**Kick-off: ready-built 5-inch FPV quadcopter**

Flying clubs, technical colleges and hobby dealers keep asking us for a radio-controlled quadcopter for freestyle flying, steered through live video goggles. They order from our catalogue and expect to charge a pack and fly. We plan 3,000 a year, as a mid-priced product: cost matters, but not at the expense of flying.

What it must do:
- Fly on four 5-inch propellers, each giving 13.4 N at full throttle. Full throttle comes in bursts of seconds.
- Carry an action camera of 160 g and a four-cell lithium pack of up to 190 g (14.8 V nominal, 16.8 V full, XT60 plug).
- Weigh no more than 400 g without pack and action camera.
- Fit a 350 x 350 mm case compartment with propellers and antennas on.
- Send analogue video at 5.8 GHz. The pilot's camera must be adjustable from level to 45 degrees up.
- Fly outdoors in dry weather, and land in grass and grit.

It will be crashed. A pilot must be able to change a propeller or a broken arm at the field with simple hand tools, without soldering.

Customers will fit trade spares, so these interfaces are fixed:
- control boards: M3 holes on a 30.5 mm square
- motors: four M3 screws on a 16 mm circle
- propellers: M5 shaft
- pilot's camera: 19 mm wide, M2 side screws
- video transmitter: M2 holes on a 20 mm square
- video antenna: SMA

We are a small precision workshop with our own board assembly. Two limits to plan round: we keep no carbon-fibre sheet, and we have no machine for balancing rotors.

The designer's answer:

## What the loads are

Loaded, the aircraft weighs at most 400 + 160 + 190 = 750 g, or 7.4 N. Four rotors at 13.4 N give 53.6 N, so thrust is seven times the weight even at the mass limit. In flight each arm carries 13.4 N upward at its end. On the ground a bad landing can put several times the whole weight on one foot. That is the harder case.

## Where the rotors go

The discs are 127 mm across. The body must pass between the left and right discs, because the top plate lies at the blades' height. The camera, its two side plates and the standoffs outside them make the nose 37 mm wide, and the top plate there 40 mm.

| Choice | Taken | Weighed | Why it loses |
|---|---|---|---|
| Motor spacing | 173 x 144 mm | 159 x 159 mm, same 225 mm diagonal | Leaves 32 mm between the discs for a 40 mm nose; the wide layout leaves 46 mm |
| Overall width | 300 mm | The full 350 mm | Arms over 20 mm longer, which break at about 60 N, not 80 N |
| Arms | Four separate | One piece with the bottom plate | One broken arm means stripping the whole aircraft |
| Drive | Propeller on the motor | 2:1 reduction | The motor would turn at 56,000 rpm, with gears to keep free of grit |
| Clamping the arms | Two plates, fore and aft | One plate across | The speed controller lies at the same height, between them |

Blade tips pass the top plate's nose with about 3 mm to spare, and each other, fore and aft, with 17 mm.

## Arms without carbon

The laminate we stock is phenolic. It routes cleanly and insulates, which helps beside open solder pads. The arm is 10.5 mm wide and 5 mm thick, with a section modulus of 43 mm³ after its chamfers. At the root, 70 mm from the motor, full thrust gives 13.4 x 70 / 43 = 22 MPa. At a bending strength of about 135 MPa the arm breaks at 135 x 43 / 70, or about 80 N.

It is also springy. With E at 7 GPa the motor's end has a stiffness of about 6 N/mm, so full thrust lifts it 2.2 mm. With 43 g there, it rings at about 60 Hz. The flight controller's filters must cope with that.

Each root lies between the 2.5 mm bottom plate and a 2 mm reinforcing plate, held by two M3 screws. The inner ends of neighbouring arms stand 0.1 mm apart, so a blow along one arm passes into the next. One shape serves all four corners, since two arms lie upside down.

## Turning a 5-inch propeller

By momentum theory 13.4 N from this disc takes at least 280 W. At 28,000 rpm I estimate 0.15 N m, or 440 W, which implies 64% efficiency. That is believable, but to be tested.

The motor is an outrunner of 2450 rpm/V, which means 3.9 mN m per ampere. At 44 A, less 2 A idle current, it gives 0.164 N m. It needs 28,000 / 2450 = 11.4 V, plus 44 A x 45 mΩ = 2.0 V: 13.4 V in all. A full pack leaves 3.4 V for sag at 176 A; one at its nominal 14.8 V leaves only 1.4 V and may fall short of full thrust.

Thrust pulls the rotor upward. A washer under the shaft passes this to the lower bearing, which is seated against a shoulder in the motor base. The base has four tapped bosses that reach through the soft arm guard, so two of the motor's screws clamp metal to laminate with no soft layer between.

The propeller is held by friction: 800 N x 0.15 x 4 mm = 0.48 N m on the bell's face alone, nearly three times the motor's peak.

## Running true without a balancing machine

At 28,000 rpm, grade G6.3 allows a 19 g rotor 0.04 g mm. The bell top's shaft bore and ring spigot are therefore turned in one chucking, and a comb of 14 notches spaces the magnets to within 0.035 mm. A 0.3 g magnet then adds at most 0.01 g mm, and fourteen scattered at random about 0.02. Ring, press fits and propeller come on top. So does the journal's play in its bearings, up to 0.013 mm: 19 g shifted by half of that makes 0.12 g mm, three times the grade. Journals matched more closely to their bearings have to be worked out before release, and the whole rotor's unbalance is to be tested.

## Materials and processes

| Pieces | Material | Process | What it asks of the shape |
|---|---|---|---|
| Plates, arms, lips, side plates | Phenolic laminate | Drilled and routed | Flat; inner corners rounded or relieved for the cutter |
| Arm guards, feet, antenna mounts | TPU | Injection moulded | Draft; slides for the guard's pocket and the antenna seats |
| Motor base, bell top | Aluminium 7075-T6 | Turned, milled, anodised | Bearing seats in one chucking |
| Rotor ring | Steel 11SMnPb30 | Turned, nickel plated | A lip to stop the magnets |
| Motor shaft | Steel 42CrMo4 | Turned, hardened, ground | Plain journal |
| Propellers, two of each hand | PC | Injection moulded | Blades about 1.1 mm thick or more, but for their edges |
| Two control boards | FR4 | Etched, placed, reflowed | Parts on both faces |

At 12,000 guards and 12,000 feet a year, moulds are justified. Stators, magnets, bearings, camera, transmitter, receiver, antennas, connectors, standoffs, screws and the battery strap are bought.

## Power, boards and wires

The speed controller has four 45 A channels. At 44 A each, with two transistors of 1.6 mΩ in every motor's path, it loses 4 x 44² x 0.0032 = 25 W, and about 3 W more in its shunts. That is for bursts only. The XT60 plug takes 60 A continuously and 180 A briefly, against 176 A at full throttle.

Both boards ride on silicone grommets, which keep rotor vibration from the gyro. The board connectors have eight, five, four and three ways, so no plug fits a wrong socket. Motor leads run along the arms in braided sleeves under one cable tie each. Battery leads are tied to a standoff, so a pull on the plug doesn't reach the solder.

The pack lies on the top plate under a 20 mm hook-and-loop strap; without it only the leads would hold 190 g in a roll or a crash. The strap passes round the plate's 26 mm waist, nearly 4 mm above the boards' nuts. Round a pack 38 mm wide and 36 mm high the loop takes about 150 mm, so a 220 mm strap leaves 70 mm to overlap.

## Camera and tail

Two side plates clamp the camera by its M2 screws. They push into slots in the bottom and top plates and need no screws of their own. The tail standoffs carry two TPU mounts, the lower for the radio antenna and the upper for the SMA jack.

## Building and mending

1. Build the motors. Put the boards' screws into the bare bottom plate, then lay arms and reinforcing plates on it and screw them up.
2. Fit lips, long standoffs, guards, motors and feet.
3. Fit the speed controller and solder its leads while the pads lie open. The capacitor and flight controller follow.
4. Fit the radio antenna, receiver, transmitter, video antenna and camera, then the top plate and the battery strap. Propellers go on last.

A propeller comes off with one nut. An arm needs its two root screws, the motor's four screws, a new cable tie and fresh thread lock; the leads stay soldered. With the foot off, a hex key reaches the shaft screw through the arm, and the bell lifts off by hand.

## Check against the brief

| Target | Verdict |
|---|---|
| 13.4 N a rotor | To be tested; torque leaves 9% in hand by estimate, but a part-used pack may fall short. A faster winding would use up that torque, so a question for the buyer: is 13.4 N from a fresh pack enough? |
| Carry 160 g and 190 g | Missed: thrust is ample, 53.6 N against at most 7.4 N of weight, and the strap holds the pack, but the model has no holder for the action camera. Such cameras are about 70 mm wide and the discs leave 46 mm, so it must stand above the blades. Its height and tilt, the room left for the pack and the way it is gripped have to be worked out before release, round a camera that the buyer names |
| 400 g | To be weighed with the action camera's holder and the stronger arms and reinforcing plates, which together may take the 48 g left; the rest is 352 g by estimate: frame 115, motors and propellers 148, electronics, leads and antennas 63, soft parts 20, battery strap 6 |
| 350 x 350 mm | Met, 300 x 298 mm, antenna included |
| Analogue video, 5.8 GHz | Met by the bought transmitter; its 600 mW is above the 25 mW that Europe allows without a licence, so the buyer must name the countries of sale |
| Camera level to 45° | Met; free from 23° down to 73° up |
| Dry weather, grass and grit | To be tested; bearings have shields only, and the motors are open |
| Field repair without soldering | Met |
| Trade interfaces | Met: M3 on 30.5 mm, M3 on a 16 mm circle, M5 shaft, 19 mm camera with M2, M2 on 20 mm, SMA; a trade motor without bosses needs four 2 mm spacers and, for the foot, two M3 x 12 screws |
| Mid price | Not costed |
| Charge a pack and fly | Open; pack, charger, radio and goggles aren't in the model. Which of them do we supply? |

**Weak spots**
- **Crash strength.** 80 N on one foot is only 11 times the loaded weight. The four arms store about 4 x 0.53 = 2.1 J, a flat drop of 0.3 m. Arms will be the usual spare, though the reinforcing plate's outer edge may crack first; that is to be tested. For freestyle this stays open: a stronger arm, thicker or of glass-epoxy, and a thicker reinforcing plate are needed.
- **Resonance.** The 60 Hz arms may limit how sharply the aircraft can be tuned, so the new arm must be stiffer too.
- **Heat.** The speed controller and battery leads bear full throttle only in bursts. Board temperature, and current from a fresh pack, must be measured on the first article. Channels and plug have only 2% in hand; if the current is higher, the flight controller must cap the throttle.
- **Propeller nuts.** All four are right-handed and rely on their nylon inserts.
- **No fuse.** Pulling the plug is the only isolation. A lead crushed in a crash could start a fire, yet a fuse that opened in flight would drop the aircraft, so the instructions must tell the pilot to disarm and pull the plug at once after a crash, but to stay away from a smoking pack.

design.py (build123d, millimetres) builds the pieces and their assembly, and ends with product, the parts list, where each made piece names the folder of its shop programs. Its other words: bodies: what moves as one, the first standing still; joins: how the copies of a body hold; joints: a tree, each at 0 in the pose drawn; holds_by: the pair that keeps a setting, or hand, or load; cables: drawn only; order: each copy with the way it comes from, and how far; show: about six seconds of the product at work; in_place: wound, tied or threaded where it sits; yearly: how many are made in a year; spec: the ratings, loads, sizes and flows of such a product; drives: what moves each axis; tools: tool points with their payload; balances: it walks, flies, swims or balances. Part 1 of 2:

FILE: design.py
"""5-inch freestyle FPV quadcopter: H frame, four 2306.5 outrunners, two-board stack, analogue video.

The nose points to -y, the aircraft's left side to +x, and the feet stand on z = 0.
"""

from functools import cache
from math import atan2, cos, degrees, pi, radians, sin, tan

from build123d import *


# ---------------------------------------------------------------- layout
MOTOR_X, MOTOR_Y = 86.5, 72
ARM_ANGLE = 31
PLATE_T, ARM_T, CLAMP_T, LIP_T = 2.5, 5, 2, 2
FOOT_H = 13
ARM_Z = FOOT_H
BOTTOM_Z = ARM_Z - PLATE_T
LIP_Z = BOTTOM_Z - LIP_T
CLAMP_Z = ARM_Z + ARM_T
DECK_Z = CLAMP_Z + CLAMP_T
LONG_POST = 25
SHORT_POST = LONG_POST - ARM_T - CLAMP_T
TOP_Z = ARM_Z + LONG_POST
NOSE_POST, MID_POST, TAIL_POST = (15.5, -68.5), (10.2, 35.5), (10.2, 86)
ARM_SCREW = (19.5, 27.5)
STACK = 30.5  # the 30.5 x 30.5 M3 stack pattern
VTX_PITCH, VTX_Y = 20, 61.5  # the 20 x 20 M2 pattern
M2_CLEAR, M3_CLEAR = 2.2, 3.2
SINK_D = 6.8  # countersink for ISO 10642 M3
PRESS_NUT_HOLE = 4.2
PLATE_CHAMFER = 0.4  # round the outline of every plate and arm, on both faces

TOP_EDGE = [(0, -68.5, 0), (9.6, -68.5, 7.5), (10, -77, 1), (16, -76, 8), (21, -67.5, 4), (14.4, -61.5, 5), (14.4, -42, 4), (15.7, -39, 4), (15.7, -32.5, 4),
            (13, -29, 4), (13, 28, 4), (15.4, 32.5, 4), (15.4, 39, 4), (11.6, 44, 6), (9.6, 68.5, 6), (15, 76, 4), (15, 90.8, 4.4), (7.4, 90.8, 2), (4.5, 81.5, 3), (0, 81.5, 0)]
LATTICE = [[(1.4, 36.2, 0.9), (1.4, 17, 0.9), (9.6, 27.8, 0.9)], [(9.6, 24.6, 0.9), (9.6, 5.4, 0.9), (2.4, 15, 0.9)], [(1.4, 12.6, 0.9), (1.4, 1.5, 0.9), (10.4, 1.5, 0.9)]]
TOP_BROW = [(0, -44, 0), (8, -44, 1), (8, -41.2, 1), (0, -38.6, 3)]
TOP_EYE = [(1.6, -61.5, 1), (2.8, -66.2, 1), (6.4, -67.8, 1), (8.2, -59.4, 1), (6, -56.8, 1)]
LEAD_WINDOW = [(0, 38.8, 2), (6.6, 42.2, 2), (4, 65.5, 2), (0, 65.5, 0)]
TIE_HOLE_D, TIE_HOLE_X, TIE_HOLE_Y = 2.6, 11.2, (-47, -53, -59)
WHIP_HOLE_D, TAIL_HOLE_D, TAIL_HOLE = 6.5, 2, (6.5, 73.5)
NOSE_EDGE = [(0, -83, 12), (7.4, -80.4, 1.4), (9.8, -84, 1.2), (17, -81, 8), (20.6, -73, 8), (20, -65.5, 2)]
TAIL_EDGE = [(15.2, 79, 3), (15.2, 91, 4), (7, 91, 3), (4, 88.5, 3), (0, 88.5, 0)]
BOTTOM_EDGE = [*NOSE_EDGE, (15.5, -61.5, 4), (15.5, -41, 3), (24.5, -33, 4), (25.5, -23.5, 4), (19.8, -19, 4), (19.8, 19, 4), (25.5, 23.5, 4), (24.5, 33, 4),
               (14.5, 41.5, 4), (14, 75, 4), *TAIL_EDGE]
NOSE_LIP_EDGE = [*NOSE_EDGE, (12, -63, 3), (8, -74, 3), (0, -74, 0)]
TAIL_LIP_EDGE = [(0, 82, 0), (5, 82, 3), (9, 78.5, 3), *TAIL_EDGE]
NOSE_WINDOW = [(0, -74, 0), (6, -74, 1.5), (6, -66, 1.5), (0, -58, 1.5)]
BAY_WINDOW = [(3, -55, 1.5), (10.5, -63.5, 1.5), (10.5, -44, 1.5), (3, -44, 1.5)]
STACK_WINDOW = [(0, -17, 2), (11, 0, 2), (0, 17, 2)]
TAIL_WINDOW = [(0, 73.5, 0), (6, 73.5, 1.5), (6, 78, 1.5), (0, 85.5, 1.5)]
ROOT_EDGE = [(25.4, 24.4, 4), (18, 21.8, 4), (12.6, 24, 3), (9.2, 29.2, 2)]  # clears the speed controller
CLAMP_EDGE = [(0, 29.2, 0), *ROOT_EDGE[::-1], (25.4, 32, 4), (17, 37.5, 4), (14, 41, 3), (6, 41, 3), (3.5, 38.5, 2), (0, 38.5, 0)]
ARM_BUTT = [(0.05, 29.2, 0.5), (0.05, 38.5, 0.5), (3.5, 38.5, 2), (6, 41, 3)]  # each root bears on its neighbour
ARM_W, ARM_SHOULDER, ARM_HEEL = 10.5, -72, -73
ARM_TIP = [(11, 8.9, 3), (18.7, 6.4, 13), (26.5, 0, 3.3)]
ARM_LOBES = [(-8, 11.4, 4), (0, 8.9, 5), (7, 11.2, 4)]
ARM_NECK = [(-24, ARM_W / 2, 30), (-13.5, 6.3, 6)]
TIP_EYE = [(11.3, 0, 0), (11.3, 3.1, 1.5), (19, 1.5, 1.3), (19, 0, 0)]
MOTOR_PCD, SHAFT_RELIEF = 16, 7  # the 16 x 16 motor pattern, measured across opposite holes
TAB_FROM, TAB_TO, TAB_RELIEF = -78.5, -72.5, 1.7  # each side plate stands in a slot of the bottom plate
TOP_TAB_FROM, TOP_TAB_TO, TOP_TAB_H = -68.8, -63.7, 1.4  # and reaches into a blind slot under the top plate
TOP_SLOT_DEPTH = TOP_TAB_H + 0.1
TAB_GRIP = 0.02  # the slots are this much under their tabs: a push fit that leaves the camera no play

# ---------------------------------------------------------------- camera: a 19 mm "micro" housing with M2 side holes
CAMERA_W, CAMERA_FRONT, CAMERA_BACK = 19, 2.5, 7.5
PIVOT_Y, PIVOT_Z, CAMERA_TILT = -73, 26.3, 25
LENS_D, LENS_REACH, GLASS_D = 14.4, 13.2, 10.2
LENS_M, LENS_THREAD, GLASS_RIM_D, CAMERA_THREAD = 12, 5, 11.2, 3  # M12 x 0.5 lens mount
TILT_RANGE = [-48, 48]  # from the tilt as drawn, until housing or lens meets the top plate; it is flown 0 to 45 degrees above level
WAVE_WASHER_T = 0.5  # keeps the tilt screws tight
TOP_TAB = [(TOP_TAB_TO, TOP_Z, 0.9), (TOP_TAB_TO - 0.8, TOP_Z + TOP_TAB_H, 0.6), (TOP_TAB_FROM + 0.8, TOP_Z + TOP_TAB_H, 0.6), (TOP_TAB_FROM, TOP_Z, 0.9)]
SIDE_EDGE = [(-39.5, TOP_Z, 0.5), (-42.5, TOP_Z, 0.5), (-45, 36, 2), (-59, 36, 2), (-62, TOP_Z, 1), *TOP_TAB, (-77.6, TOP_Z, 0.9), (-78.6, 40.6, 1), (-83.5, 36.5, 12), (-89.2, 28, 1.5),
             (-80, 23, 3), (-80, 17.5, 5), (-82.6, ARM_Z, 0.5), (TAB_FROM, ARM_Z, 0), (TAB_FROM, BOTTOM_Z + 0.1, 0.5), (TAB_TO, BOTTOM_Z + 0.1, 0.5), (TAB_TO, ARM_Z, 0),
             (-69, ARM_Z, 0.5), (-70.5, 19, 5), (-62, 26.5, 10), (-39.5, 33.5, 2)]

# ---------------------------------------------------------------- standoffs
LONG_POST_D, LONG_WAIST_D, SHORT_POST_D, SHORT_WAIST_D = 6, 4.6, 5.5, 4.8
POST_KNURL, POST_THREAD = 5.5, 8
KNURL_TEETH, KNURL_DEPTH, KNURL_ANGLE = 14, 0.25, 30
M3_TAP_DRILL = 2.5

# ---------------------------------------------------------------- TPU parts
DRAFT = 1
GUARD_T, GUARD_MOUTH, GUARD_PLAY = 2, 11.5, 0.05
POCKET_MOUTH_H = ARM_T + (ARM_TIP[-1][0] - ARM_TIP[0][0]) * tan(radians(DRAFT))  # the pocket's floor falls toward its mouth
GUARD_CAP = [(GUARD_MOUTH, 10.5, 0), (19.5, 8, 15), (29.2, 0, 5)]
GUARD_HEEL = [(-9.5, 0, 4), (-12, 6.6, 3)]
FOOT_EDGE = [(0, 8.9, 5), (7.5, 11.2, 4), (11.2, 7, 3), (9, 0, 4)]
FOOT_T, FOOT_CONE_D, FOOT_TIP_D, FOOT_FLANK_R, FOOT_HOLLOW_D = 3, 14.4, 1.8, 13, 6.4
# Two opposite M3 x 10 pass freely through the foot and clamp arm and motor base, with no TPU between: 0.6 N m, tips 1.5 under the winding.
# The other two only hold the foot, snug and thread-locked; were its seat crushed flat, their tips would stop at the same height
FOOT_SEAT, FOOT_HEAD_D = 2, 6.1
SLEEVE_D, SLEEVE_WAIST_D, MOUNT_SEAM_Z = 9.6, 8.6, 24
SLEEVE_MOUTH_D, SLEEVE_GRIP_D = LONG_POST_D + 0.15, LONG_POST_D - 0.1  # the drafted bores, below and above
FORK_EDGE = [(5.8, 0, 0), (13, 2, 0), (6, 38.5, 1.5), (0, 38.5, 0)]
FORK_GAP = [(0, -6, 0), (6, -6, 0), (6, 3, 1), (8.6, 7, 2), (2.6, 34.5, 1), (0, 34.5, 0)]
FORK_SIDE = [(-6, 0), (6, 0), (40, -2.4), (40, 5.2), (29, 5.8), (28, 4.6), (4, 7.4), (-6, 7.4)]
DIPOLE_Y, DIPOLE_Z, DIPOLE_HUB_D, DIPOLE_HALF = 34.5, 1.5, 4.6, 76
DIPOLE_GRIP = 0.3  # the eye is this much under the hub, and the coax between the fork's legs keeps the hub from sliding
DIPOLE_THROAT, DIPOLE_MOUTH = 3.6, 4.8  # the eye opens aft: the coax is fed through, and the hub snaps in after it
SMA_HEX_H, SMA_GRIP = 3, 0.2  # the jack's hexagon is sunk in a tight six-sided pocket
SMA_WALL_FROM, SMA_WALL_TO, SMA_Z, SMA_BOSS_D = 4, 7.5, 34, 14.4
SMA_D, SMA_PITCH, SMA_AF, SMA_HOLE, SMA_TAIL = 6.35, 0.706, 8, 6.5, 8  # SMA, 1/4-36 UNS
SMA_FACE = SMA_WALL_FROM - SMA_HEX_H
SMA_WEB = [(0, SMA_FACE, 0), (7.5, SMA_FACE, 0), (10.8, 2.6, 0), (7.4, SMA_WALL_TO, 2), (0, SMA_WALL_TO, 0)]

# ---------------------------------------------------------------- motor: heights above its seat
MOTOR_Z = CLAMP_Z + GUARD_T
BASE_D, BASE_WEB_D, BASE_PAD_W, BASE_T = 21.6, 18, 5.4, 3.2
BOSS_D, BOSS_H, BOSS_PLAY = 5.2, GUARD_T, 0.2  # four tapped bosses reach through the guard and stand on the arm
SPLICE_X, SPLICE_Z = -11, 3.8  # where the leads leave the winding
STATOR_D, STATOR_H, STATOR_BORE, STATOR_Z, SLOTS = 23, 6.5, 11, 5.9, 12
STATOR_SEAT_D, GLUE = 12.2, 0.02
COIL_FROM, COIL_TO, COIL_W, COIL_RISE, TOOTH_W = 7, 10.4, 3.4, 1.2, 1.7
BEARING_D, BEARING_BORE, BEARING_W = 9, 4, 4  # 684 ZZ
BALL_D, BALL_PCD = 1.3, 6.5  # the row of balls is drawn as one ring, with the outer ring and its shields
BEARING_SEAT_D = BEARING_D - 0.01  # N7: the outer rings are pressed in against the shoulder
JOURNAL_D = BEARING_BORE - 0.01  # ground to 3.987 to 3.992: it slides through both inner rings, and the bell lifts off once its screw is out
LOWER_BEARING_Z, TUBE_TOP, SHOULDER_D = 2.2, 12.6, 8
BELL_D, RING_BORE, RING_Z, RING_TOP, RING_LIP_D, RING_CHAMFER = 28, 26, 5.2, 13.7, 25, 0.6
AIR_GAP, POLES, MAGNET_H, MAGNET_ARC = 0.2, 14, 7, 21  # north and south in turn
MAGNET_Z = STATOR_Z + (STATOR_H - MAGNET_H) / 2
BELL_SPIGOT, BELL_ROOF_Z, BELL_RIM_Z, BELL_SEAT_Z, BELL_SEAT_D = 0.9, 13.9, 15, 16.5, 11
# A comb under the spigot keeps each magnet within 0.035 of its place: about 0.02 g mm a rotor, where grade G6.3 allows 0.04.
COMB_H, COMB_BORE, COMB_NOTCH = 1, 24.4, 4.8
SPOKES, SPOKE_W, WINDOW_FROM, WINDOW_TO, WINDOW_R = 6, 1.6, 5.8, 12, 1.1
BELL_BORE, PRESS = 5.5, 0.03
COLLAR_D, COLLAR_Z, ABUTMENT_D = 6.6, BELL_ROOF_Z, 5.4
SHAFT_M, SHAFT_OUT, SHAFT_THREADED, SHAFT_HOLLOW = 5, 13.5, 10, 2.05  # M5 propeller shaft, hollow; it reaches through the nut's nylon ring
END_FLOAT = 0.1  # the washer seats on the shaft's end, so the screw does not load the balls
SHAFT_Z, SHAFT_TOP = LOWER_BEARING_Z - END_FLOAT, BELL_SEAT_Z + SHAFT_OUT
SHAFT_SEAT_D, SHAFT_SEAT_TOP = BELL_BORE + PRESS, BELL_SEAT_Z - 0.3
SHAFT_SCREW_M, SHAFT_SCREW_DEPTH, SHIM_T = 2.5, 6, 0.4

# ---------------------------------------------------------------- propeller: 5 x 4.3 inch, three blades
PROP_D, PROP_PITCH, BLADES = 127, 109, 3
HUB_D, HUB_H, HUB_BORE = 13.8, 7, 5.02
HUB_CORE_D, HUB_CORE_PCD, HUB_CORE_DEPTH = 1.8, 9.2, 4.5
BLADE_TAIL, BLADE_CAMBER = 0.4, 0.04  # the thickness of the trailing edge, and the camber as a share of the chord
BLADE_WALL, BLADE_TAPER = 1.1, 1.2  # the tail swells to the mould's least wall within this length, and the tips are no thinner
# The aerofoil, from that wall to its round nose: share of the rest of the chord, share of the thickness
AEROFOIL = [(0.18, 0.7), (0.38, 0.9), (0.58, 1), (0.74, 0.98), (0.87, 0.83), (0.96, 0.5)]
# radius, leading edge, trailing edge, height of the chord's middle, greatest rise across the chord, thickness; the root swells into the hub
BLADE = [(4, 4.4, -4.2, 3.4, 4.2, 2.4), (9, 5.9, -5.3, 3.5, 5.2, 2), (15, 6.9, -6.7, 3.5, 5.7, 1.8), (22, 7.6, -7.4, 3.5, 5.8, 1.6), (30, 7.9, -7.1, 3.4, 5.5, 1.45),
         (39, 7.4, -6, 3.1, 4.6, 1.3), (48, 5.8, -4.4, 2.6, 4, 1.25), (56, 3.9, -3.4, 2.1, 4, 1.2), (61, 2.2, -2.8, 1.7, 4, 1.2), (PROP_D / 2 - 0.1, 0.4, -2.4, 1.5, 4, 1.2)]
PROP_NUT_AF, PROP_NUT_H, PROP_NUT_FLANGE = 8, 6.5, 10.6  # drawn to 800 N: 14 MPa in the hub, which then holds 1 N m by friction
# name, side (x), end (y), hand (1: anticlockwise from above), where a blade points
ROTORS = [("rear right", -1, 1, -1, 40), ("front right", -1, -1, 1, 84), ("rear left", 1, 1, 1, 29), ("front left", 1, -1, -1, 96)]

# ---------------------------------------------------------------- electronics
BOARD_T, BOARD_HOLE = 1.6, 4
M3_NUT_H = 2.4
GROMMET_D, GROMMET_SHORT, GROMMET_LONG = 6, 2.6, 3.2
GROMMET_H = GROMMET_SHORT + BOARD_T + GROMMET_LONG
ESC_Z = ARM_Z + M3_NUT_H + GROMMET_SHORT
FC_Z = ESC_Z + BOARD_T + 2 * GROMMET_LONG
ESC_EDGE = [(0, -20.2, 0), (20.2, -20.2, 4.5), (20.2, -13.6, 1), (21.2, -12.6, 1), (21.2, 12.6, 1), (20.2, 13.6, 1), (20.2, 20.2, 4.5), (9.5, 20.2, 1.5), (8, 27, 1.5), (0, 27, 0)]
MOTOR_PAD_X, MOTOR_PAD_PITCH = 19.3, 4.1
BATTERY_PAD, CAPACITOR_PIN, CAPACITOR_HOLE = (4.2, 23.6), (2.5, 19.85), 1.1  # solder mask parts the capacitor's pads from shunt and battery pads
FC_W, FC_R = 37.5, 3.5
SOCKET_D, SOCKET_H, SOCKET_MOUTH, PLUG_IN, PLUG_OUT = 4.2, 2.9, 18, 3.2, 1.5  # JST SH, 1 mm pitch; the mouths lie this far from a board's middle
PLUG_GRIP = 0.03  # a plug's nose is this much wider than its socket
HARNESS_WAYS, CAMERA_WAYS, VTX_WAYS, RECEIVER_WAYS = 8, 3, 5, 4  # no plug fits another's socket
CAMERA_SOCKET_X, VTX_SOCKET_Y, RECEIVER_SOCKET_Y = 7.5, 4.2, -4.8  # on the flight controller's front edge, and under its left edge
CAMERA_PLUG = (-4, CAMERA_BACK, 5.5)  # on the back of the camera
CAPACITOR_D, CAPACITOR_L, CAPACITOR_AT, CAPACITOR_PITCH = 10, 20, (-13, 27.4, 32.5), 5
# From the middle of the can's lead end: each leg turns down and ends in a sleeved splice, within 12 of its stock 15 mm; plus, then minus
CAPACITOR_LEGS = [[(1.8, -CAPACITOR_PITCH / 2, 0), (1.8, -CAPACITOR_PITCH / 2, -3.2), (0.4, -3.7, -6)], [(1.8, CAPACITOR_PITCH / 2, 0), (1.8, CAPACITOR_PITCH / 2, -6), (-0.8, 0.6, -6.3)]]
VTX_W, VTX_T, VTX_Z, VTX_SPACER, VTX_GROMMET_D, VTX_GROMMET_H = 27, 1.2, 23.2, 4, 4.6, 9.8
RECEIVER_W, RECEIVER_L, RECEIVER_H, TAPE_T = 11, 18, 3.5, 1
PLUG_W, PLUG_T, PLUG_COVER_H, PLUG_H, PLUG_PITCH = 15.6, 8, 9.5, 12.5, 7.2  # XT60
PLUG_AT = Pos(-1.5, 90.5, 70.5) * Rot(-40, 0, 0) * Rot(0, 11, 0)
ANTENNA_CAP_D, ANTENNA_CAP_H, ANTENNA_STEM_D = 16, 10, 3.4
LEAD_D, BATTERY_LEAD_D, WIRE_D, LEAD_BEND = 1.6, 3.4, 0.7, 5.6
VIDEO_COAX_D, RADIO_COAX_D = 1.37, 1.13  # stock miniature coax
SLEEVE_W, SLEEVE_T, SLEEVE_WALL, SHRINK = 6.6, 3.8, 0.4, 0.2
SLEEVE_RUN = [(-15, 5.3), (-26, 2.1), (-61, 2.1), (-73, 4.3)]  # along the arm from the motor's axis, and above the arm
TIE_AT, TIE_W, TIE_T = -58, 2.5, 0.9
RELIEF_Z, RELIEF_LEAN, LEAD_RISE = 24.2, 33, 22  # the battery leads are tied crosswise to the left middle standoff
RELIEF_X = [MID_POST[0] - SHORT_POST_D / 2 - (k + 0.5) * (BATTERY_LEAD_D + 0.1) for k in range(2)]
PACK_W, PACK_H = 38, 36  # the room for a pack on the top plate
STRAP_W, STRAP_T, STRAP_SEAT = 20, 1.5, 13  # the strap passes round the top plate's waist, this far from the middle

UP = (Align.CENTER, Align.CENTER, Align.MIN)
DOWN = (Align.CENTER, Align.CENTER, Align.MAX)


# ================================================================ sketch helpers
def both(half):
    """A whole outline from its half at x >= 0."""
    whole = half + [(-x, y, r) for x, y, r in reversed(half) if x]
    return [(x, y, r) for x, y, r in whole if x or r]


def both_flanks(half):
    """A whole outline from its half at y >= 0."""
    return [(x, y, r) for y, x, r in both([(y, x, r) for x, y, r in half])]


def flipped(corners, sx=1, sy=1):
    return [(sx * x, sy * y, r) for x, y, r in corners]


def pair(x, y):
    return [(-x, y), (x, y)]


def four(x, y):
    return pair(x, -y) + pair(x, y)


def rounded(corners):
    """Edges round a polygon whose corners (x, y, radius) are rounded."""
    turns = []
    for before, (x, y, r), after in zip(corners[-1:] + corners[:-1], corners, corners[1:] + corners[:1]):
        at = Vector(x, y)
        a, b = (Vector(*before[:2]) - at).normalized(), (Vector(*after[:2]) - at).normalized()
        half = radians(a.get_angle(b)) / 2
        turns.append((at + a * r / tan(half), at + (a + b).normalized() * r * (1 / sin(half) - 1), at + b * r / tan(half)) if r else (at, None, at))
    edges = []
    for (start, middle, end), following in zip(turns, turns[1:] + turns[:1]):
        if middle is not None:
            edges.append(Edge.make_three_point_arc(start, middle, end))
        edges.append(Edge.make_line(end, following[0]))
    return edges


def outline(corners):
    """The face inside a rounded polygon, looking up."""
    area = sum(a[0] * b[1] - a[1] * b[0] for a, b in zip(corners, corners[1:] + corners[:1]))
    return Face(Wire(rounded(corners if area > 0 else corners[::-1])))


def section(points):
    """A half section (radius, z) to revolve about z."""
    return Plane.XZ * outline([(r, z, 0) for r, z in points])


def on_arm(corners):
    """Corners given in the frame, as the rear left arm sees them: from its motor's axis, x outward."""
    return [(*tuple(Vector(x - MOTOR_X, y - MOTOR_Y).rotate(Axis.Z, -ARM_ANGLE))[:2], r) for x, y, r in corners]


MOTOR_HOLES = four(*[MOTOR_PCD / 2 * sin(pi / 4)] * 2)
FOOT_HOLES, CLAMPING_HOLES = MOTOR_HOLES[::3], MOTOR_HOLES[1:3]
STACK_HOLES = four(STACK / 2, STACK / 2)
VTX_HOLES = [(x, VTX_Y + y) for x, y in four(VTX_PITCH / 2, VTX_PITCH / 2)]
LONG_POSTS = pair(*NOSE_POST) + pair(*TAIL_POST)
SHORT_POSTS = four(*MID_POST)
ROOT_HOLES = [hole[:2] for hole in on_arm([(*ARM_SCREW, 0), (*MID_POST, 0)])]
SIDE_X = (CAMERA_W + PLATE_T) / 2


# ================================================================ frame
def rims(plate):
    """The outline of a plate, on its lower and its upper face."""
    faces = plate.faces().sort_by(Axis.Z)
    return faces[0].outer_wire().edges() + faces[-1].outer_wire().edges()


def make_bottom_plate():
    slot_w, slot_l = PLATE_T - TAB_GRIP, TAB_TO - TAB_FROM - TAB_GRIP
    with BuildPart() as plate:
        with BuildSketch():
            add(outline(both(BOTTOM_EDGE)))
            for window in (both(NOSE_WINDOW), BAY_WINDOW, flipped(BAY_WINDOW, -1), both(STACK_WINDOW), both(TAIL_WINDOW)):
                add(outline(window), mode=Mode.SUBTRACT)
            with Locations(*pair(SIDE_X, (TAB_FROM + TAB_TO) / 2)):
                Rectangle(slot_w, slot_l, mode=Mode.SUBTRACT)
                with GridLocations(slot_w, slot_l - TAB_RELIEF, 2, 2):
                    Circle(TAB_RELIEF / 2, mode=Mode.SUBTRACT)
        extrude(amount=PLATE_T)
        chamfer(rims(plate), PLATE_CHAMFER)
        with Locations(*LONG_POSTS, *SHORT_POSTS, *four(*ARM_SCREW), *STACK_HOLES):
            Hole(M3_CLEAR / 2)
        with Locations(*VTX_HOLES):
            Hole(M2_CLEAR / 2)
    return plate.part


def top_slots():
    with BuildSketch() as slots:
        with Locations(*pair(SIDE_X, (TOP_TAB_FROM + TOP_TAB_TO) / 2)):
            SlotCenterToCenter(TOP_TAB_TO - TOP_TAB_FROM + 1, PLATE_T - TAB_GRIP, rotation=90)
    return slots.sketch


def make_top_plate():
    with BuildPart() as plate:
        with BuildSketch():
            add(outline(both(TOP_EDGE)))
            for window in (both(TOP_BROW), TOP_EYE, flipped(TOP_EYE, -1), both(LEAD_WINDOW), *(flipped(cell, *way) for cell in LATTICE for way in four(1, 1))):
                add(outline(window), mode=Mode.SUBTRACT)
        extrude(amount=PLATE_T)
        chamfer(rims(plate), PLATE_CHAMFER)
        with Locations(*[at for y in TIE_HOLE_Y for at in pair(TIE_HOLE_X, y)]):
            Hole(TIE_HOLE_D / 2)
        with Locations(*pair(*TAIL_HOLE)):
            Hole(TAIL_HOLE_D / 2)
        with Locations((0, TAIL_HOLE[1])):
            Hole(WHIP_HOLE_D / 2)
        with Locations(*[(x, y, PLATE_T) for x, y in LONG_POSTS + SHORT_POSTS]):
            CounterSinkHole(M3_CLEAR / 2, SINK_D / 2, counter_sink_angle=90)
        extrude(top_slots(), TOP_SLOT_DEPTH, mode=Mode.SUBTRACT)
    return plate.part


def make_arm():
    """One shape for all four: the front left and rear right arms lie upside down."""
    root = [(ARM_SHOULDER, ARM_W / 2, 8), *on_arm((ROOT_EDGE + ARM_BUTT)[::-1]), (ARM_HEEL + 1, -ARM_W / 2, 3)]
    flank = ARM_NECK + ARM_LOBES + ARM_TIP
    with BuildPart() as arm:
        with BuildSketch():
            add(outline(root + flipped(flank[:-1], 1, -1) + flank[::-1]))
            add(outline(both_flanks(TIP_EYE)), mode=Mode.SUBTRACT)
        extrude(amount=ARM_T)
        chamfer(rims(arm), PLATE_CHAMFER)
        with Locations(*MOTOR_HOLES, *ROOT_HOLES):
            Hole(M3_CLEAR / 2)
        Hole(SHAFT_RELIEF / 2)
    return arm.part


def make_reinforcing_plate():
    with BuildPart() as plate:
        extrude(outline(both(CLAMP_EDGE)), CLAMP_T)
        chamfer(rims(plate), PLATE_CHAMFER)
        with Locations(*pair(*MID_POST)):
            Hole(M3_CLEAR / 2)
        with Locations(*pair(*ARM_SCREW)):
            Hole(PRESS_NUT_HOLE / 2)
    return plate.part


def lip(edge, post):
    with BuildPart() as plate:
        extrude(outline(both(edge)), LIP_T)
        chamfer(rims(plate), PLATE_CHAMFER)
        with Locations(*pair(*post)):
            Hole(M3_CLEAR / 2)
    return plate.part


def make_nose_lip():
    return lip(NOSE_LIP_EDGE, NOSE_POST)


def make_tail_lip():
    return lip(TAIL_LIP_EDGE, TAIL_POST)


def make_side_plate():
    """Drawn flat: its x is the frame's y, its y the height."""
    with BuildPart() as plate:
        with BuildSketch():
            add(outline(SIDE_EDGE))
            with Locations((TAB_FROM - TAB_RELIEF / 2, ARM_Z), (TAB_TO + TAB_RELIEF / 2, ARM_Z)):
                Circle(TAB_RELIEF / 2, mode=Mode.SUBTRACT)
        extrude(amount=PLATE_T)
        chamfer(rims(plate), PLATE_CHAMFER)
        with Locations((PIVOT_Y, PIVOT_Z)):
            Hole(M2_CLEAR / 2)
    return plate.part


# ================================================================ TPU parts
def guard_blank():
    """The guard's outside: a cap round the arm's tip, and a pad under the motor. z = 0 is the top of the arm."""
    with BuildPart() as guard:
        extrude(outline(both_flanks(GUARD_HEEL + ARM_LOBES + [(10.6, 9.2, 0)] + GUARD_CAP)), GUARD_T)
        chamfer(guard.edges().group_by(Axis.Z)[-1], 0.3)
        extrude(outline(both_flanks(GUARD_CAP)), -(ARM_T + GUARD_T), taper=DRAFT)
        chamfer(guard.edges().group_by(Axis.Z)[0], 0.5)
    return guard.part


def guard_pocket():
    """The room for the arm's tip."""
    with BuildPart() as pocket:
        extrude(outline(both_flanks([(x + GUARD_PLAY, y and y + GUARD_PLAY, r) for x, y, r in [(*ARM_TIP[0][:2], 0), *ARM_TIP[1:]]])), -POCKET_MOUTH_H)
        split(bisect_by=Plane((ARM_TIP[-1][0], 0, -ARM_T), z_dir=(-tan(radians(DRAFT)), 0, 1)), keep=Keep.TOP)
    return pocket.part


def make_arm_guard():
    with BuildPart() as guard:
        add(guard_blank())
        add(guard_pocket(), mode=Mode.SUBTRACT)
        extrude(outline(both_flanks(TIP_EYE)), GUARD_T, mode=Mode.SUBTRACT)
        with Locations(*MOTOR_HOLES):
            Hole((BOSS_D + BOSS_PLAY) / 2)
        Hole(SHAFT_RELIEF / 2)
    return guard.part


def make_foot():
    """z = 0 is the tip."""
    shoulder = FOOT_H - FOOT_T
    with BuildPart() as foot:
        extrude(Pos(0, 0, FOOT_H) * outline(both(FOOT_EDGE + flipped(FOOT_EDGE[-2::-1], 1, -1))), -FOOT_T, taper=DRAFT)
        with BuildSketch(Plane.XZ):
            with BuildLine():
                Polyline((FOOT_CONE_D / 2, shoulder), (0, shoulder), (0, 0), (FOOT_TIP_D / 2, 0))
                RadiusArc((FOOT_TIP_D / 2, 0), (FOOT_CONE_D / 2, shoulder), -FOOT_FLANK_R)
            make_face()
        revolve(axis=Axis.Z)
        revolve(section([(0, FOOT_H), (FOOT_HOLLOW_D / 2, FOOT_H), (FOOT_HOLLOW_D / 2 - 0.3, 7), (1, 3.5), (0, 3.5)]), Axis.Z, mode=Mode.SUBTRACT)
        with Locations(*FOOT_HOLES):
            Hole(M3_CLEAR / 2)
            Cone(FOOT_HEAD_D / 2 + 0.2, FOOT_HEAD_D / 2, FOOT_H - FOOT_SEAT, align=UP, mode=Mode.SUBTRACT)
        with Locations(*CLAMPING_HOLES):
            Cone(FOOT_HEAD_D / 2 + 0.2, FOOT_HEAD_D / 2, FOOT_H, align=UP, mode=Mode.SUBTRACT)
    return foot.part


def dipole_eye():
    """Across the fork: the eye, its throat and the lead-in."""
    end = FORK_EDGE[-1][1] - DIPOLE_Y
    with BuildSketch(Plane.YZ) as eye:
        with Locations((DIPOLE_Y, DIPOLE_Z)):
            Circle((DIPOLE_HUB_D - DIPOLE_GRIP) / 2)
            add(outline(both_flanks([(0, DIPOLE_THROAT / 2, 0), (end - 2, DIPOLE_THROAT / 2, 0), (end, DIPOLE_MOUTH / 2, 0), (end + 1, DIPOLE_MOUTH / 2, 0)])))
    return eye.sketch


def make_dipole_mount():
    """A fork on the two tail standoffs; the origin lies between their feet."""
    drop = min(z for y, z in FORK_SIDE)
    with BuildPart() as mount:
        extrude(Pos(0, 0, drop) * outline(both([(0, 0, 0), *FORK_EDGE[1:]])), 12, taper=DRAFT)
        extrude(Plane.YZ * outline([(y, z, 0) for y, z in FORK_SIDE]), 20, both=True, mode=Mode.INTERSECT)
        extrude(Pos(0, 0, drop) * outline(both(FORK_GAP)), 12, taper=-DRAFT, mode=Mode.SUBTRACT)
        with Locations(*pair(TAIL_POST[0], 0)):
            Cone(SLEEVE_D / 2, SLEEVE_WAIST_D / 2, MOUNT_SEAM_Z - ARM_Z, align=UP)
            Cone(SLEEVE_MOUTH_D / 2, SLEEVE_GRIP_D / 2, MOUNT_SEAM_Z - ARM_Z, align=UP, mode=Mode.SUBTRACT)
        extrude(dipole_eye(), 15, both=True, mode=Mode.SUBTRACT)
    return mount.part


def jack_seat(reach=SMA_HEX_H + 1):
    """The room for the jack: its hexagon from the front, its thread through the wall."""
    wall = Plane((0, SMA_WALL_FROM, SMA_Z - TOP_Z), x_dir=(0, 0, 1), z_dir=(0, -1, 0))
    with BuildPart() as seat:
        extrude(wall * hexagon(SMA_AF - SMA_GRIP), reach)
        with Locations(wall):
            Cylinder(SMA_HOLE / 2, SMA_WALL_TO - SMA_WALL_FROM + 1, align=DOWN)
    return seat.part


def make_antenna_mount():
    """A wall for the SMA jack across the two tail standoffs; the origin lies between them, under the top plate."""
    height, jack = TOP_Z - MOUNT_SEAM_Z, SMA_Z - TOP_Z
    with BuildPart() as mount:
        extrude(outline(both(SMA_WEB)), -height + 2, taper=DRAFT / 2)
        with BuildSketch(Plane.XZ.offset(-SMA_FACE - 0.3)):
            with Locations((0, jack)):
                Circle(SMA_BOSS_D / 2)
            Rectangle(SMA_BOSS_D, SMA_BOSS_D, align=(Align.CENTER, Align.MIN), mode=Mode.INTERSECT)
        extrude(amount=SMA_FACE - SMA_WALL_TO + 0.6)
        with Locations(*pair(TAIL_POST[0], 0)):
            Cone(SLEEVE_WAIST_D / 2, SLEEVE_D / 2, height, align=DOWN)
            Cone(SLEEVE_MOUTH_D / 2, SLEEVE_GRIP_D / 2, height, align=DOWN, mode=Mode.SUBTRACT)
        add(jack_seat(), mode=Mode.SUBTRACT)
    return mount.part


# ================================================================ motor: all on its axis, z = 0 on its seat
def base_outline():
    """Four screw pads round a web, drawn on past the turned rim."""
    with BuildSketch() as plan:
        Rectangle(BASE_D + 1, BASE_PAD_W, rotation=45)
        Rectangle(BASE_D + 1, BASE_PAD_W, rotation=-45)
        Circle(BASE_WEB_D / 2)
        fillet([v for v in plan.vertices() if Vector(v).length < BASE_D / 2], 1.7)
    return plan.sketch


def make_motor_base():
    upper_seat = TUBE_TOP - BEARING_W
    lower_seat = LOWER_BEARING_Z + BEARING_W
    tube, bore = STATOR_BORE / 2 - GLUE, BEARING_SEAT_D / 2
    with BuildPart() as base:
        revolve(section([(bore + 0.3, 0), (BASE_D / 2, 0), (BASE_D / 2, BASE_T - 0.3), (BASE_D / 2 - 0.3, BASE_T), (STATOR_SEAT_D / 2, BASE_T),
                         (STATOR_SEAT_D / 2, STATOR_Z), (tube, STATOR_Z), (tube, TUBE_TOP - 0.3), (tube - 0.3, TUBE_TOP), (bore + 0.3, TUBE_TOP), (bore, TUBE_TOP - 0.3),
                         (bore, upper_seat), (SHOULDER_D / 2, upper_seat), (SHOULDER_D / 2, lower_seat), (bore, lower_seat), (bore, 0.3)]), Axis.Z)
        extrude(base_outline(), TUBE_TOP, mode=Mode.INTERSECT)
        with Locations(*MOTOR_HOLES):
            Cylinder(BOSS_D / 2, BOSS_H, align=DOWN)
            Hole(1.5)  # M3
    return base.part


def make_stator_core():
    # 32 laminations of 0.2 mm with 12 teeth, drawn as one solid
    with BuildPart() as core:
        with BuildSketch(Plane.XY.offset(STATOR_Z)):
            Circle(STATOR_D / 2)
            Circle(STATOR_D / 2 - 0.9, mode=Mode.SUBTRACT)
            with PolarLocations(STATOR_D / 2, SLOTS, 180 / SLOTS):
                Rectangle(3, 1.3, mode=Mode.SUBTRACT)
            with PolarLocations((COIL_FROM + COIL_TO) / 2, SLOTS):
                Rectangle(COIL_TO - COIL_FROM + 1, TOOTH_W)
            Circle(COIL_FROM - 0.2)
            Circle(STATOR_BORE / 2, mode=Mode.SUBTRACT)
        extrude(amount=STATOR_H)
    return core.part


def make_stator_winding():
    """One coil a tooth, the links between them, and the splice from which the three leads leave."""
    middle, under = STATOR_Z + STATOR_H / 2, STATOR_Z - COIL_RISE
    with BuildPart() as coil:
        with BuildSketch(Plane.YZ.offset(COIL_FROM)):
            with Locations((0, middle)):
                RectangleRounded(COIL_W, STATOR_H + 2 * COIL_RISE, 1.2)
                Rectangle(TOOTH_W, STATOR_H, mode=Mode.SUBTRACT)
        extrude(amount=COIL_TO - COIL_FROM)
    with BuildPart() as winding:
        with PolarLocations(0, SLOTS):
            add(coil.part)
        revolve(section([(COIL_FROM - 0.4, under - 0.2), (COIL_FROM + 0.8, under - 0.2), (COIL_FROM + 0.8, under + 0.7), (COIL_FROM - 0.4, under + 0.7)]), Axis.Z)
        with Locations((SPLICE_X + 1.5, 0, BASE_T + 0.15)):
            Box(3, 5.2, under + 0.2 - BASE_T, align=UP)
    return winding.part


def make_rotor_ring():
    with BuildPart() as ring:
        revolve(section([(RING_LIP_D / 2, RING_Z), (BELL_D / 2 - RING_CHAMFER, RING_Z), (BELL_D / 2, RING_Z + RING_CHAMFER), (BELL_D / 2, RING_TOP), (RING_BORE / 2 + 0.2, RING_TOP),
                         (RING_BORE / 2, RING_TOP - 0.2), (RING_BORE / 2, MAGNET_Z), (RING_LIP_D / 2, MAGNET_Z)]), Axis.Z)
    return ring.part


def make_magnet():
    inner, outer = STATOR_D / 2 + AIR_GAP, RING_BORE / 2 - GLUE
    with BuildPart() as magnet:
        revolve(Rot(0, 0, -MAGNET_ARC / 2) * section([(inner, 0), (outer, 0), (outer, MAGNET_H), (inner, MAGNET_H)]), Axis.Z, MAGNET_ARC)
    return magnet.part


def bell_windows():
    with BuildSketch() as windows:
        Circle(WINDOW_TO)
        Circle(WINDOW_FROM, mode=Mode.SUBTRACT)
        with PolarLocations(WINDOW_TO, SPOKES):
            Rectangle(2 * WINDOW_TO, SPOKE_W, mode=Mode.SUBTRACT)
        fillet(windows.vertices(), WINDOW_R)
    return windows.sketch


BELL_TOP_SIDE = [(BELL_SEAT_D / 2, BELL_SEAT_Z), (BELL_SEAT_D / 2 + 0.5, BELL_SEAT_Z - 0.5), (BELL_D / 2 - 1.5, BELL_RIM_Z), (BELL_D / 2 - 0.6, BELL_RIM_Z), (BELL_D / 2, BELL_RIM_Z - 0.6),
                 (BELL_D / 2, RING_TOP)]


def comb_notch():
    """The room for the end of one magnet, drawn on past both sides of the comb."""
    return outline(both_flanks([(COMB_BORE / 2 - 2.2, COMB_NOTCH / 2, 1.7), (RING_BORE / 2 + 2, COMB_NOTCH / 2, 1.7)]))


def make_bell_top():
    spigot, foot = (RING_BORE + PRESS) / 2, RING_TOP - BELL_SPIGOT
    tips = foot - COMB_H
    with BuildPart() as bell:
        revolve(section([(BELL_BORE / 2, BELL_SEAT_Z), *BELL_TOP_SIDE, (spigot, RING_TOP), (spigot, tips + 0.2), (spigot - 0.2, tips), (COMB_BORE / 2, tips), (COMB_BORE / 2, foot),
                         (WINDOW_TO - 1, BELL_ROOF_Z), (BELL_BORE / 2 + 0.2, COLLAR_Z), (BELL_BORE / 2, COLLAR_Z + 0.2)]), Axis.Z)
        extrude(bell_windows(), BELL_SEAT_Z, mode=Mode.SUBTRACT)
        with BuildSketch(Plane.XY.offset(tips)):
            with PolarLocations(0, POLES):
                add(comb_notch())
        extrude(amount=COMB_H, mode=Mode.SUBTRACT)
    return bell.part


def make_motor_shaft():
    with BuildPart() as shaft:
        revolve(section([(0, SHAFT_Z), (JOURNAL_D / 2 - 0.2, SHAFT_Z), (JOURNAL_D / 2, SHAFT_Z + 0.2), (JOURNAL_D / 2, TUBE_TOP), (ABUTMENT_D / 2, TUBE_TOP), (ABUTMENT_D / 2, TUBE_TOP + 0.3),
                         (COLLAR_D / 2, TUBE_TOP + 0.3), (COLLAR_D / 2, COLLAR_Z), (SHAFT_SEAT_D / 2, COLLAR_Z), (SHAFT_SEAT_D / 2, SHAFT_SEAT_TOP - 0.4), (SHAFT_M / 2, SHAFT_SEAT_TOP),
                         (SHAFT_M / 2, SHAFT_TOP - 0.5), (SHAFT_M / 2 - 0.5, SHAFT_TOP), (0, SHAFT_TOP)]), Axis.Z)
        Cylinder(SHAFT_HOLLOW / 2, SHAFT_TOP, align=UP, mode=Mode.SUBTRACT)
        with Locations((0, 0, SHAFT_Z)):
            Cylinder(SHAFT_SCREW_M / 2, SHAFT_SCREW_DEPTH, align=UP, mode=Mode.SUBTRACT)
    return shaft.part


# ================================================================ propeller
def camber_point(row, hand, share):
    """A point of the camber line, from the trailing (0) to the leading edge (1); over the outer quarter the chord lies on the pitch helix."""
    r, lead, trail, height, most, _ = row
    width = lead - trail
    rise = min(most, width * PROP_PITCH / (2 * pi * r))
    return Vector(r, hand * (trail + width * share), height + rise * (share - 0.5) + 4 * BLADE_CAMBER * width * share * (1 - share))


def blade_section(row, hand):
    """One curve runs from the trailing edge over the back, round the nose and home along the face."""
    chord = camber_point(row, hand, 1) - camber_point(row, hand, 0)
    taper, wall = min(BLADE_TAPER / chord.length, 0.4), BLADE_WALL * chord.length / abs(chord.Y)
    depths = [(0, BLADE_TAIL), (taper, wall), *((taper + (1 - taper) * share, max(row[5] * full, wall if share < 0.5 else 0)) for share, full in AEROFOIL)]
    back, face = ([camber_point(row, hand, share) + Vector(0, 0, way * depth / 2) for share, depth in depths] for way in (1, -1))
    points = [*back, camber_point(row, hand, 1), *face[::-1]]
    return Face(Wire([Edge.make_spline(points, parameters=list(range(len(points)))), Edge.make_line(face[0], back[0])]))


def hub_hollows():
    """The bore and six lightening holes, all drafted toward the underside."""
    with BuildPart() as hollows:
        Cone(HUB_BORE / 2 + 0.07, HUB_BORE / 2, HUB_H, align=UP)
        with PolarLocations(HUB_CORE_PCD / 2, 2 * BLADES):
            Cone(HUB_CORE_D / 2, HUB_CORE_D / 2 - 0.1, HUB_CORE_DEPTH, align=UP)
    return hollows.part


@cache
def propeller(hand):
    with BuildPart() as blade:
        loft([blade_section(row, hand) for row in BLADE])
    with BuildPart() as prop:
        Cone(HUB_D / 2, HUB_D / 2 - HUB_H * tan(radians(2 * DRAFT)), HUB_H, align=UP, rotation=(0, 0, 60))
        chamfer(prop.edges().sort_by(Axis.Z)[-1], 0.3)
        with PolarLocations(0, BLADES):
            add(blade.part)
        add(hub_hollows(), mode=Mode.SUBTRACT)
    return prop.part


def make_propeller_ccw():
    return propeller(1)


def make_propeller_cw():
    return propeller(-1)


# ================================================================ boards, bare
def make_speed_controller():
    with BuildPart() as board:
        extrude(outline(both(ESC_EDGE)), BOARD_T)
        with Locations(*STACK_HOLES):
            Hole(BOARD_HOLE / 2)
        with Locations(*pair(*CAPACITOR_PIN)):
            Hole(CAPACITOR_HOLE / 2)
    return board.part


def make_flight_controller():
    with BuildPart() as board:
        with BuildSketch():
            RectangleRounded(FC_W, FC_W, FC_R)
        extrude(amount=BOARD_T)
        with Locations(*STACK_HOLES):
            Hole(BOARD_HOLE / 2)
    return board.part


# ================================================================ bought parts
def hexagon(af, z=0):
    return Pos(0, 0, z) * outline([(af / 2 / cos(pi / 6) * cos(k * pi / 3), af / 2 / cos(pi / 6) * sin(k * pi / 3), 0) for k in range(6)])


def screw(d, length, head, key, key_depth):
    """head: its half section, from the shank up."""
    top = head[-1][1]
    with BuildPart() as part:
        revolve(section([(0, -length), (0.39 * d, -length), (d / 2, 0.12 * d - length), *head, (0, top)]), Axis.Z)
        extrude(hexagon(key, top), -key_depth, mode=Mode.SUBTRACT)
    return part.part


def make_button_screw(length):
    return screw(3, length, [(1.5, 0), (2.85, 0), (2.85, 0.25), (2.55, 0.75), (2, 1.25), (1.25, 1.65)], 2, 1.1)


def make_countersunk_screw(length):
    return screw(3, length, [(1.5, -1.86), (3.36, 0)], 2, 1.1)

def make_cap_screw(d, length):
    head, key = {2: (3.8, 1.5), 2.5: (4.5, 2)}[d]
    return screw(d, length, [(d / 2, 0), (head / 2, 0), (head / 2, d - 0.2), (head / 2 - 0.15, d)], key, d / 2)


def make_nut(d, af, height):
    with BuildPart() as nut:
        extrude(hexagon(af), height)
        revolve(section([(d / 2, 0), (af / 2, 0), (af * 0.6, af * 0.06), (af * 0.6, height - af * 0.06), (af / 2, height), (d / 2, height)]), Axis.Z, mode=Mode.INTERSECT)
    return nut.part


def make_ring(bore, d, height):
    with BuildPart() as ring:
        Cylinder(d / 2, height, align=UP)
        Hole(bore / 2)
    return ring.part


def make_bearing_ring(bore, d, balls):
    """balls: the outer ring carries them (Mode.ADD), and the inner ring has their raceway (Mode.SUBTRACT)."""
    with BuildPart() as ring:
        add(make_ring(bore, d, BEARING_W))
        with Locations((0, 0, BEARING_W / 2)):
            Torus(BALL_PCD / 2, BALL_D / 2, mode=balls)
    return ring.part


def standoff(length, d, waist):
    """Diamond-knurled at both ends, and tapped M3 from each."""
    step = (d - waist) / 2
    half = [(d / 2 - 0.3, 0), (d / 2, 0.3), (d / 2, POST_KNURL), (waist / 2, POST_KNURL + 2 * step)]
    with BuildPart() as post:
        revolve(section([(M3_TAP_DRILL / 2, length / 2), (M3_TAP_DRILL / 2, POST_THREAD), (1.5, POST_THREAD), (1.5, 0), *half, (waist / 2, length / 2)]), Axis.Z)
        for hand in (1, -1):
            with Locations((0, 0, POST_KNURL / 2)):
                with PolarLocations(d / 2 - KNURL_DEPTH + 0.5, KNURL_TEETH, 90 / KNURL_TEETH):
                    Box(0.7, 0.7, POST_KNURL, rotation=(hand * KNURL_ANGLE, 0, 45), mode=Mode.SUBTRACT)
        mirror(about=Plane.XY.offset(length / 2))
    return post.part


def make_long_standoff():
    return standoff(LONG_POST, LONG_POST_D, LONG_WAIST_D)


def make_short_standoff():
    return standoff(SHORT_POST, SHORT_POST_D, SHORT_WAIST_D)


def make_press_nut():
    with BuildPart() as nut:
        revolve(section([(1.5, -0.9), (PRESS_NUT_HOLE / 2, -0.9), (PRESS_NUT_HOLE / 2, 0), (3.15, 0), (3.15, 1.5), (1.5, 1.5)]), Axis.Z)
    return nut.part


def make_prop_nut():
    with BuildPart() as nut:
        extrude(hexagon(PROP_NUT_AF), 4.9)
        revolve(section([(0, 0), (4.7, 0), (4.7, 4.4), (4, 4.9), (0, 4.9)]), Axis.Z, mode=Mode.INTERSECT)
        revolve(Plane.XZ * outline([(0, 0, 0), (PROP_NUT_FLANGE / 2, 0, 0), (PROP_NUT_FLANGE / 2, 0.7, 0), (3.9, 1.3, 0), (3.9, PROP_NUT_H, 1.1), (0, PROP_NUT_H, 0)]), Axis.Z)
        Hole(SHAFT_M / 2)
    return nut.part


def grommet(bore, d, waist, under, board, height):
    with BuildPart() as part:
        revolve(section([(bore / 2, 0), (d / 2, 0), (d / 2, under), (waist / 2, under), (waist / 2, under + board), (d / 2, under + board), (d / 2, height), (bore / 2, height)]), Axis.Z)
    return part.part


def make_stack_grommet():
    return grommet(3.05, GROMMET_D, BOARD_HOLE, GROMMET_SHORT, BOARD_T, GROMMET_H)


def make_transmitter_grommet():
    return grommet(2.05, VTX_GROMMET_D, 3.4, VTX_Z - ARM_Z - VTX_SPACER, VTX_T, VTX_GROMMET_H)


def plug_nose(ways, grip=0):
    """The section of a plug's nose; its two cut corners key it."""
    w, h = (ways + 1 + grip) / 2, SOCKET_H / 2 - 0.45
    return Plane.XZ * outline(both([(w - 0.4, -h, 0), (w, 0.4 - h, 0), (w, h, 0)]))


def make_socket(ways):
    """The middle of its mouth lies on the origin, and opens to -y."""
    with BuildPart() as socket:
        Box(ways + 2, SOCKET_D, SOCKET_H, align=(Align.CENTER, Align.MIN, Align.CENTER))
        extrude(plug_nose(ways), -PLUG_IN, mode=Mode.SUBTRACT)
    return socket.part


def make_plug(ways):
    with BuildPart() as plug:
        extrude(plug_nose(ways, PLUG_GRIP), -PLUG_IN)
        Box(ways + 2, PLUG_OUT, SOCKET_H - 0.9, align=(Align.CENTER, Align.MAX, Align.CENTER))
    return plug.part


def make_capacitor():
    """In its place, with its legs cropped for the two leads."""
    x, y, z = CAPACITOR_AT
    with BuildPart() as can:
        with BuildSketch(Plane.XY.offset(z)):
            with Locations((x, y)):
                add(outline([(0.3, 0, 0), (0.3, 4.2, 0), (0, 4.2, 0), (0, CAPACITOR_D / 2, 0.6), (CAPACITOR_L - 3.6, CAPACITOR_D / 2, 0), (CAPACITOR_L - 2.8, 4.5, 0),
                             (CAPACITOR_L - 2, CAPACITOR_D / 2, 0), (CAPACITOR_L, CAPACITOR_D / 2, 0.6), (CAPACITOR_L, 0, 0)]))
        revolve(axis=Axis((x, y, z), (1, 0, 0)))
        for leg in CAPACITOR_LEGS:
            points = [spot(CAPACITOR_END, *point) for point in [(-1, *leg[0][1:]), *leg]]
            with BuildLine() as run:
                FilletPolyline(*points, radius=0.9)
            with BuildSketch(Plane(points[0], z_dir=(1, 0, 0))):
                Circle(0.4)
            sweep(path=run.line)
            with Locations(Plane(points[-1], z_dir=points[-1] - points[-2])):
                Cylinder(LEAD_D / 2 + 0.1, 2, align=DOWN)
    return can.part


def make_capacitor_bead():
    """In its place, between the can and the standoff beside it."""
    x, y, z = CAPACITOR_AT
    post = (-MID_POST[0], MID_POST[1])
    with BuildPart() as bead:
        with Locations((post[0], y + CAPACITOR_D / 2, z + 0.1)):
            Cylinder(2, 3, align=UP)
        with Locations(post):
            Cylinder(SHORT_POST_D / 2, TOP_Z, align=UP, mode=Mode.SUBTRACT)
        with Locations((x, y, z)):
            Cylinder(CAPACITOR_D / 2, 2 * CAPACITOR_L, rotation=(0, 90, 0), mode=Mode.SUBTRACT)
    return bead.part


def make_capacitor_top():
    """The bare end of the can, with its scored vent."""
    with BuildPart() as top:
        Cylinder(4.2, 0.2, align=DOWN)
        for turn in (0, 90):
            Box(6.4, 0.3, 0.2, rotation=(0, 0, turn), mode=Mode.SUBTRACT)
    return top.part


def make_transmitter():
    with BuildPart() as board:
        with BuildSketch():
            RectangleRounded(VTX_W, VTX_W, 3.4)
            with GridLocations(VTX_PITCH, VTX_PITCH, 2, 2):
                Circle(1.7, mode=Mode.SUBTRACT)
        extrude(amount=VTX_T)
        for x, y, w, d, h in [(0, 0, 6, 6, 1), (-8.5, 3, 4, 4, 2), (-9.5, -3.5, 3, 4, 1.2), (8.5, -2, 4, 5, 1.4), (0, 9, 5, 3.2, 1), (2.5, -8, 4, 3, 1.5), (8, 4.5, 3, 2, 0.9)]:
            with Locations((x, y, VTX_T)):
                Box(w, d, h, align=UP)
        with Locations((-3.6, -8, VTX_T), (-4.6, 5.8, VTX_T), (4.4, 5, VTX_T)):
            with GridLocations(1.2, 1.6, 2, 2):
                Box(0.6, 1.1, 0.5, align=UP)
    return board.part


def make_transmitter_shield():
    """The can over the amplifier, with the MMCX socket."""
    with BuildPart() as shield:
        with Locations((1.5, 0)):
            Box(14, 14, 2.2, align=DOWN)
        with Locations((-4, 10, -1.8)):
            Box(3.6, 7, 3.6)
    return shield.part


def make_transmitter_socket():
    with BuildPart() as socket:
        with Locations((2.1 - VTX_W / 2, 0)):
            Box(4.2, 8, SOCKET_H, align=DOWN)
        with Locations((-VTX_W / 2, 0, -SOCKET_H / 2)):
            Box(6, 7, 1.8, mode=Mode.SUBTRACT)
    return socket.part


def make_receiver():
    with BuildPart() as receiver:
        Box(RECEIVER_W, RECEIVER_L, RECEIVER_H, align=UP)
        fillet(receiver.edges().filter_by(Axis.Y), 0.8)
    return receiver.part


def make_receiver_tape():
    with BuildPart() as tape:
        Box(RECEIVER_W - 1, RECEIVER_L - 2, TAPE_T, align=UP)
    return tape.part


def make_dipole():
    half = [(0, DIPOLE_HALF), (0.8, DIPOLE_HALF), (0.8, 14), (1.4, 13.5), (DIPOLE_HUB_D / 2, 10)]
    with BuildPart() as dipole:
        revolve(section([(r, -z) for r, z in half] + half[::-1]), Axis.Z)
    return dipole.part


def make_sma_jack():
    """z = 0 is the face that bears on the wall."""
    with BuildPart() as jack:
        revolve(section([(0, -SMA_TAIL), (1.5, -SMA_TAIL), (1.5, -SMA_HEX_H), (SMA_D / 2, -SMA_HEX_H), (SMA_D / 2, 10.5), (0, 10.5)]), Axis.Z)
        extrude(Rot(0, 0, 30) * hexagon(SMA_AF), -SMA_HEX_H)
    return jack.part


def make_antenna_plug():
    """z = 0 is the end of the jack."""
    with BuildPart() as plug:
        extrude(hexagon(SMA_AF, -4), 7)
        Cylinder(3.1, 10, align=UP)
        Cylinder(SMA_D / 2, 4, align=DOWN, mode=Mode.SUBTRACT)
    return plug.part


def make_antenna():
    """Ribbed boot, flexible stem, collar and cap; it starts along z and bends toward y."""
    with BuildPart() as antenna:
        with BuildLine() as stem:
            Spline((0, 0, 0), (0, 2.6, 12), (0, 7.2, 22), (0, 13, 30.5), tangents=((0, 0.1, 1), (0, 0.68, 0.73)))
        boot = [(0.01, 3), (0.1, 3), (0.24, 3), (0.3, 2.4), (0.42, 2.3)]
        loft([Plane(stem.line @ t, (1, 0, 0), stem.line % t if t > 0.05 else (0, 0, 1)) * Face(Wire.make_circle(r)) for t, r in [(0, 3), *boot[1:]]], ruled=True)
        with BuildSketch(Plane(stem.line @ 0.1, (1, 0, 0), stem.line % 0.1)):
            Circle(ANTENNA_STEM_D / 2)
        sweep(path=stem.edge().trim(0.1, 1))
        with Locations(*[Plane(stem.line @ t, (1, 0, 0), stem.line % t) for t in (0.31, 0.36, 0.41)]):
            Cylinder(2.7, 0.9)
        tip = Plane(stem.line @ 1, (1, 0, 0), stem.line % 1)
        cap = outline([(0, -0.5, 0), (2.9, -0.5, 0.4), (2.9, 2, 0), (3.4, 2, 0.2), (3.4, 5, 0), (ANTENNA_CAP_D / 2, 6, 0.6), (ANTENNA_CAP_D / 2, 6 + ANTENNA_CAP_H, 1), (0, 6 + ANTENNA_CAP_H, 0)])
        revolve(tip.location * (Plane.XZ * cap), Axis(tip.origin, tip.z_dir))
    return antenna.part


def plug_outline(inset=0):
    w, t = PLUG_W / 2 - inset, PLUG_T / 2 - inset
    return outline(both_flanks([(-w, 0, 0), (-w, t - 2.6, 0.6), (2.6 - w, t, 0.6), (w, t, 0.8), (w, 0, 0)]))


def make_battery_plug():
    with BuildPart() as plug:
        extrude(Pos(0, 0, PLUG_COVER_H) * plug_outline(), PLUG_H)
        extrude(Pos(0, 0, PLUG_COVER_H + PLUG_H) * plug_outline(0.8), -7.5, mode=Mode.SUBTRACT)
        with Locations(*[(x, 0, PLUG_COVER_H + 1) for x, _ in pair(PLUG_PITCH / 2, 0)]):
            Cylinder(1.75, PLUG_H - 2, align=UP)
        with Locations(*[(0, y, PLUG_COVER_H + 3) for y in (-PLUG_T / 2, PLUG_T / 2)]):
            Box(9, 0.6, 3, mode=Mode.SUBTRACT)
    return plug.part


def make_plug_cover():
    with BuildPart() as cover:
        with BuildSketch():
            RectangleRounded(PLUG_W - 0.8, PLUG_T - 0.6, 2.6)
        with BuildSketch(Plane.XY.offset(PLUG_COVER_H)):
            RectangleRounded(PLUG_W, PLUG_T, 1.6)
        loft()
        with Locations(*[(0, y, z) for y in (-PLUG_T / 2, PLUG_T / 2) for z in (3, 5.6)]):
            Box(9, 1.4, 0.9, mode=Mode.SUBTRACT)
        with Locations(*pair(PLUG_PITCH / 2, 0)):
            Hole(BATTERY_LEAD_D / 2 + 0.4)
    return cover.part
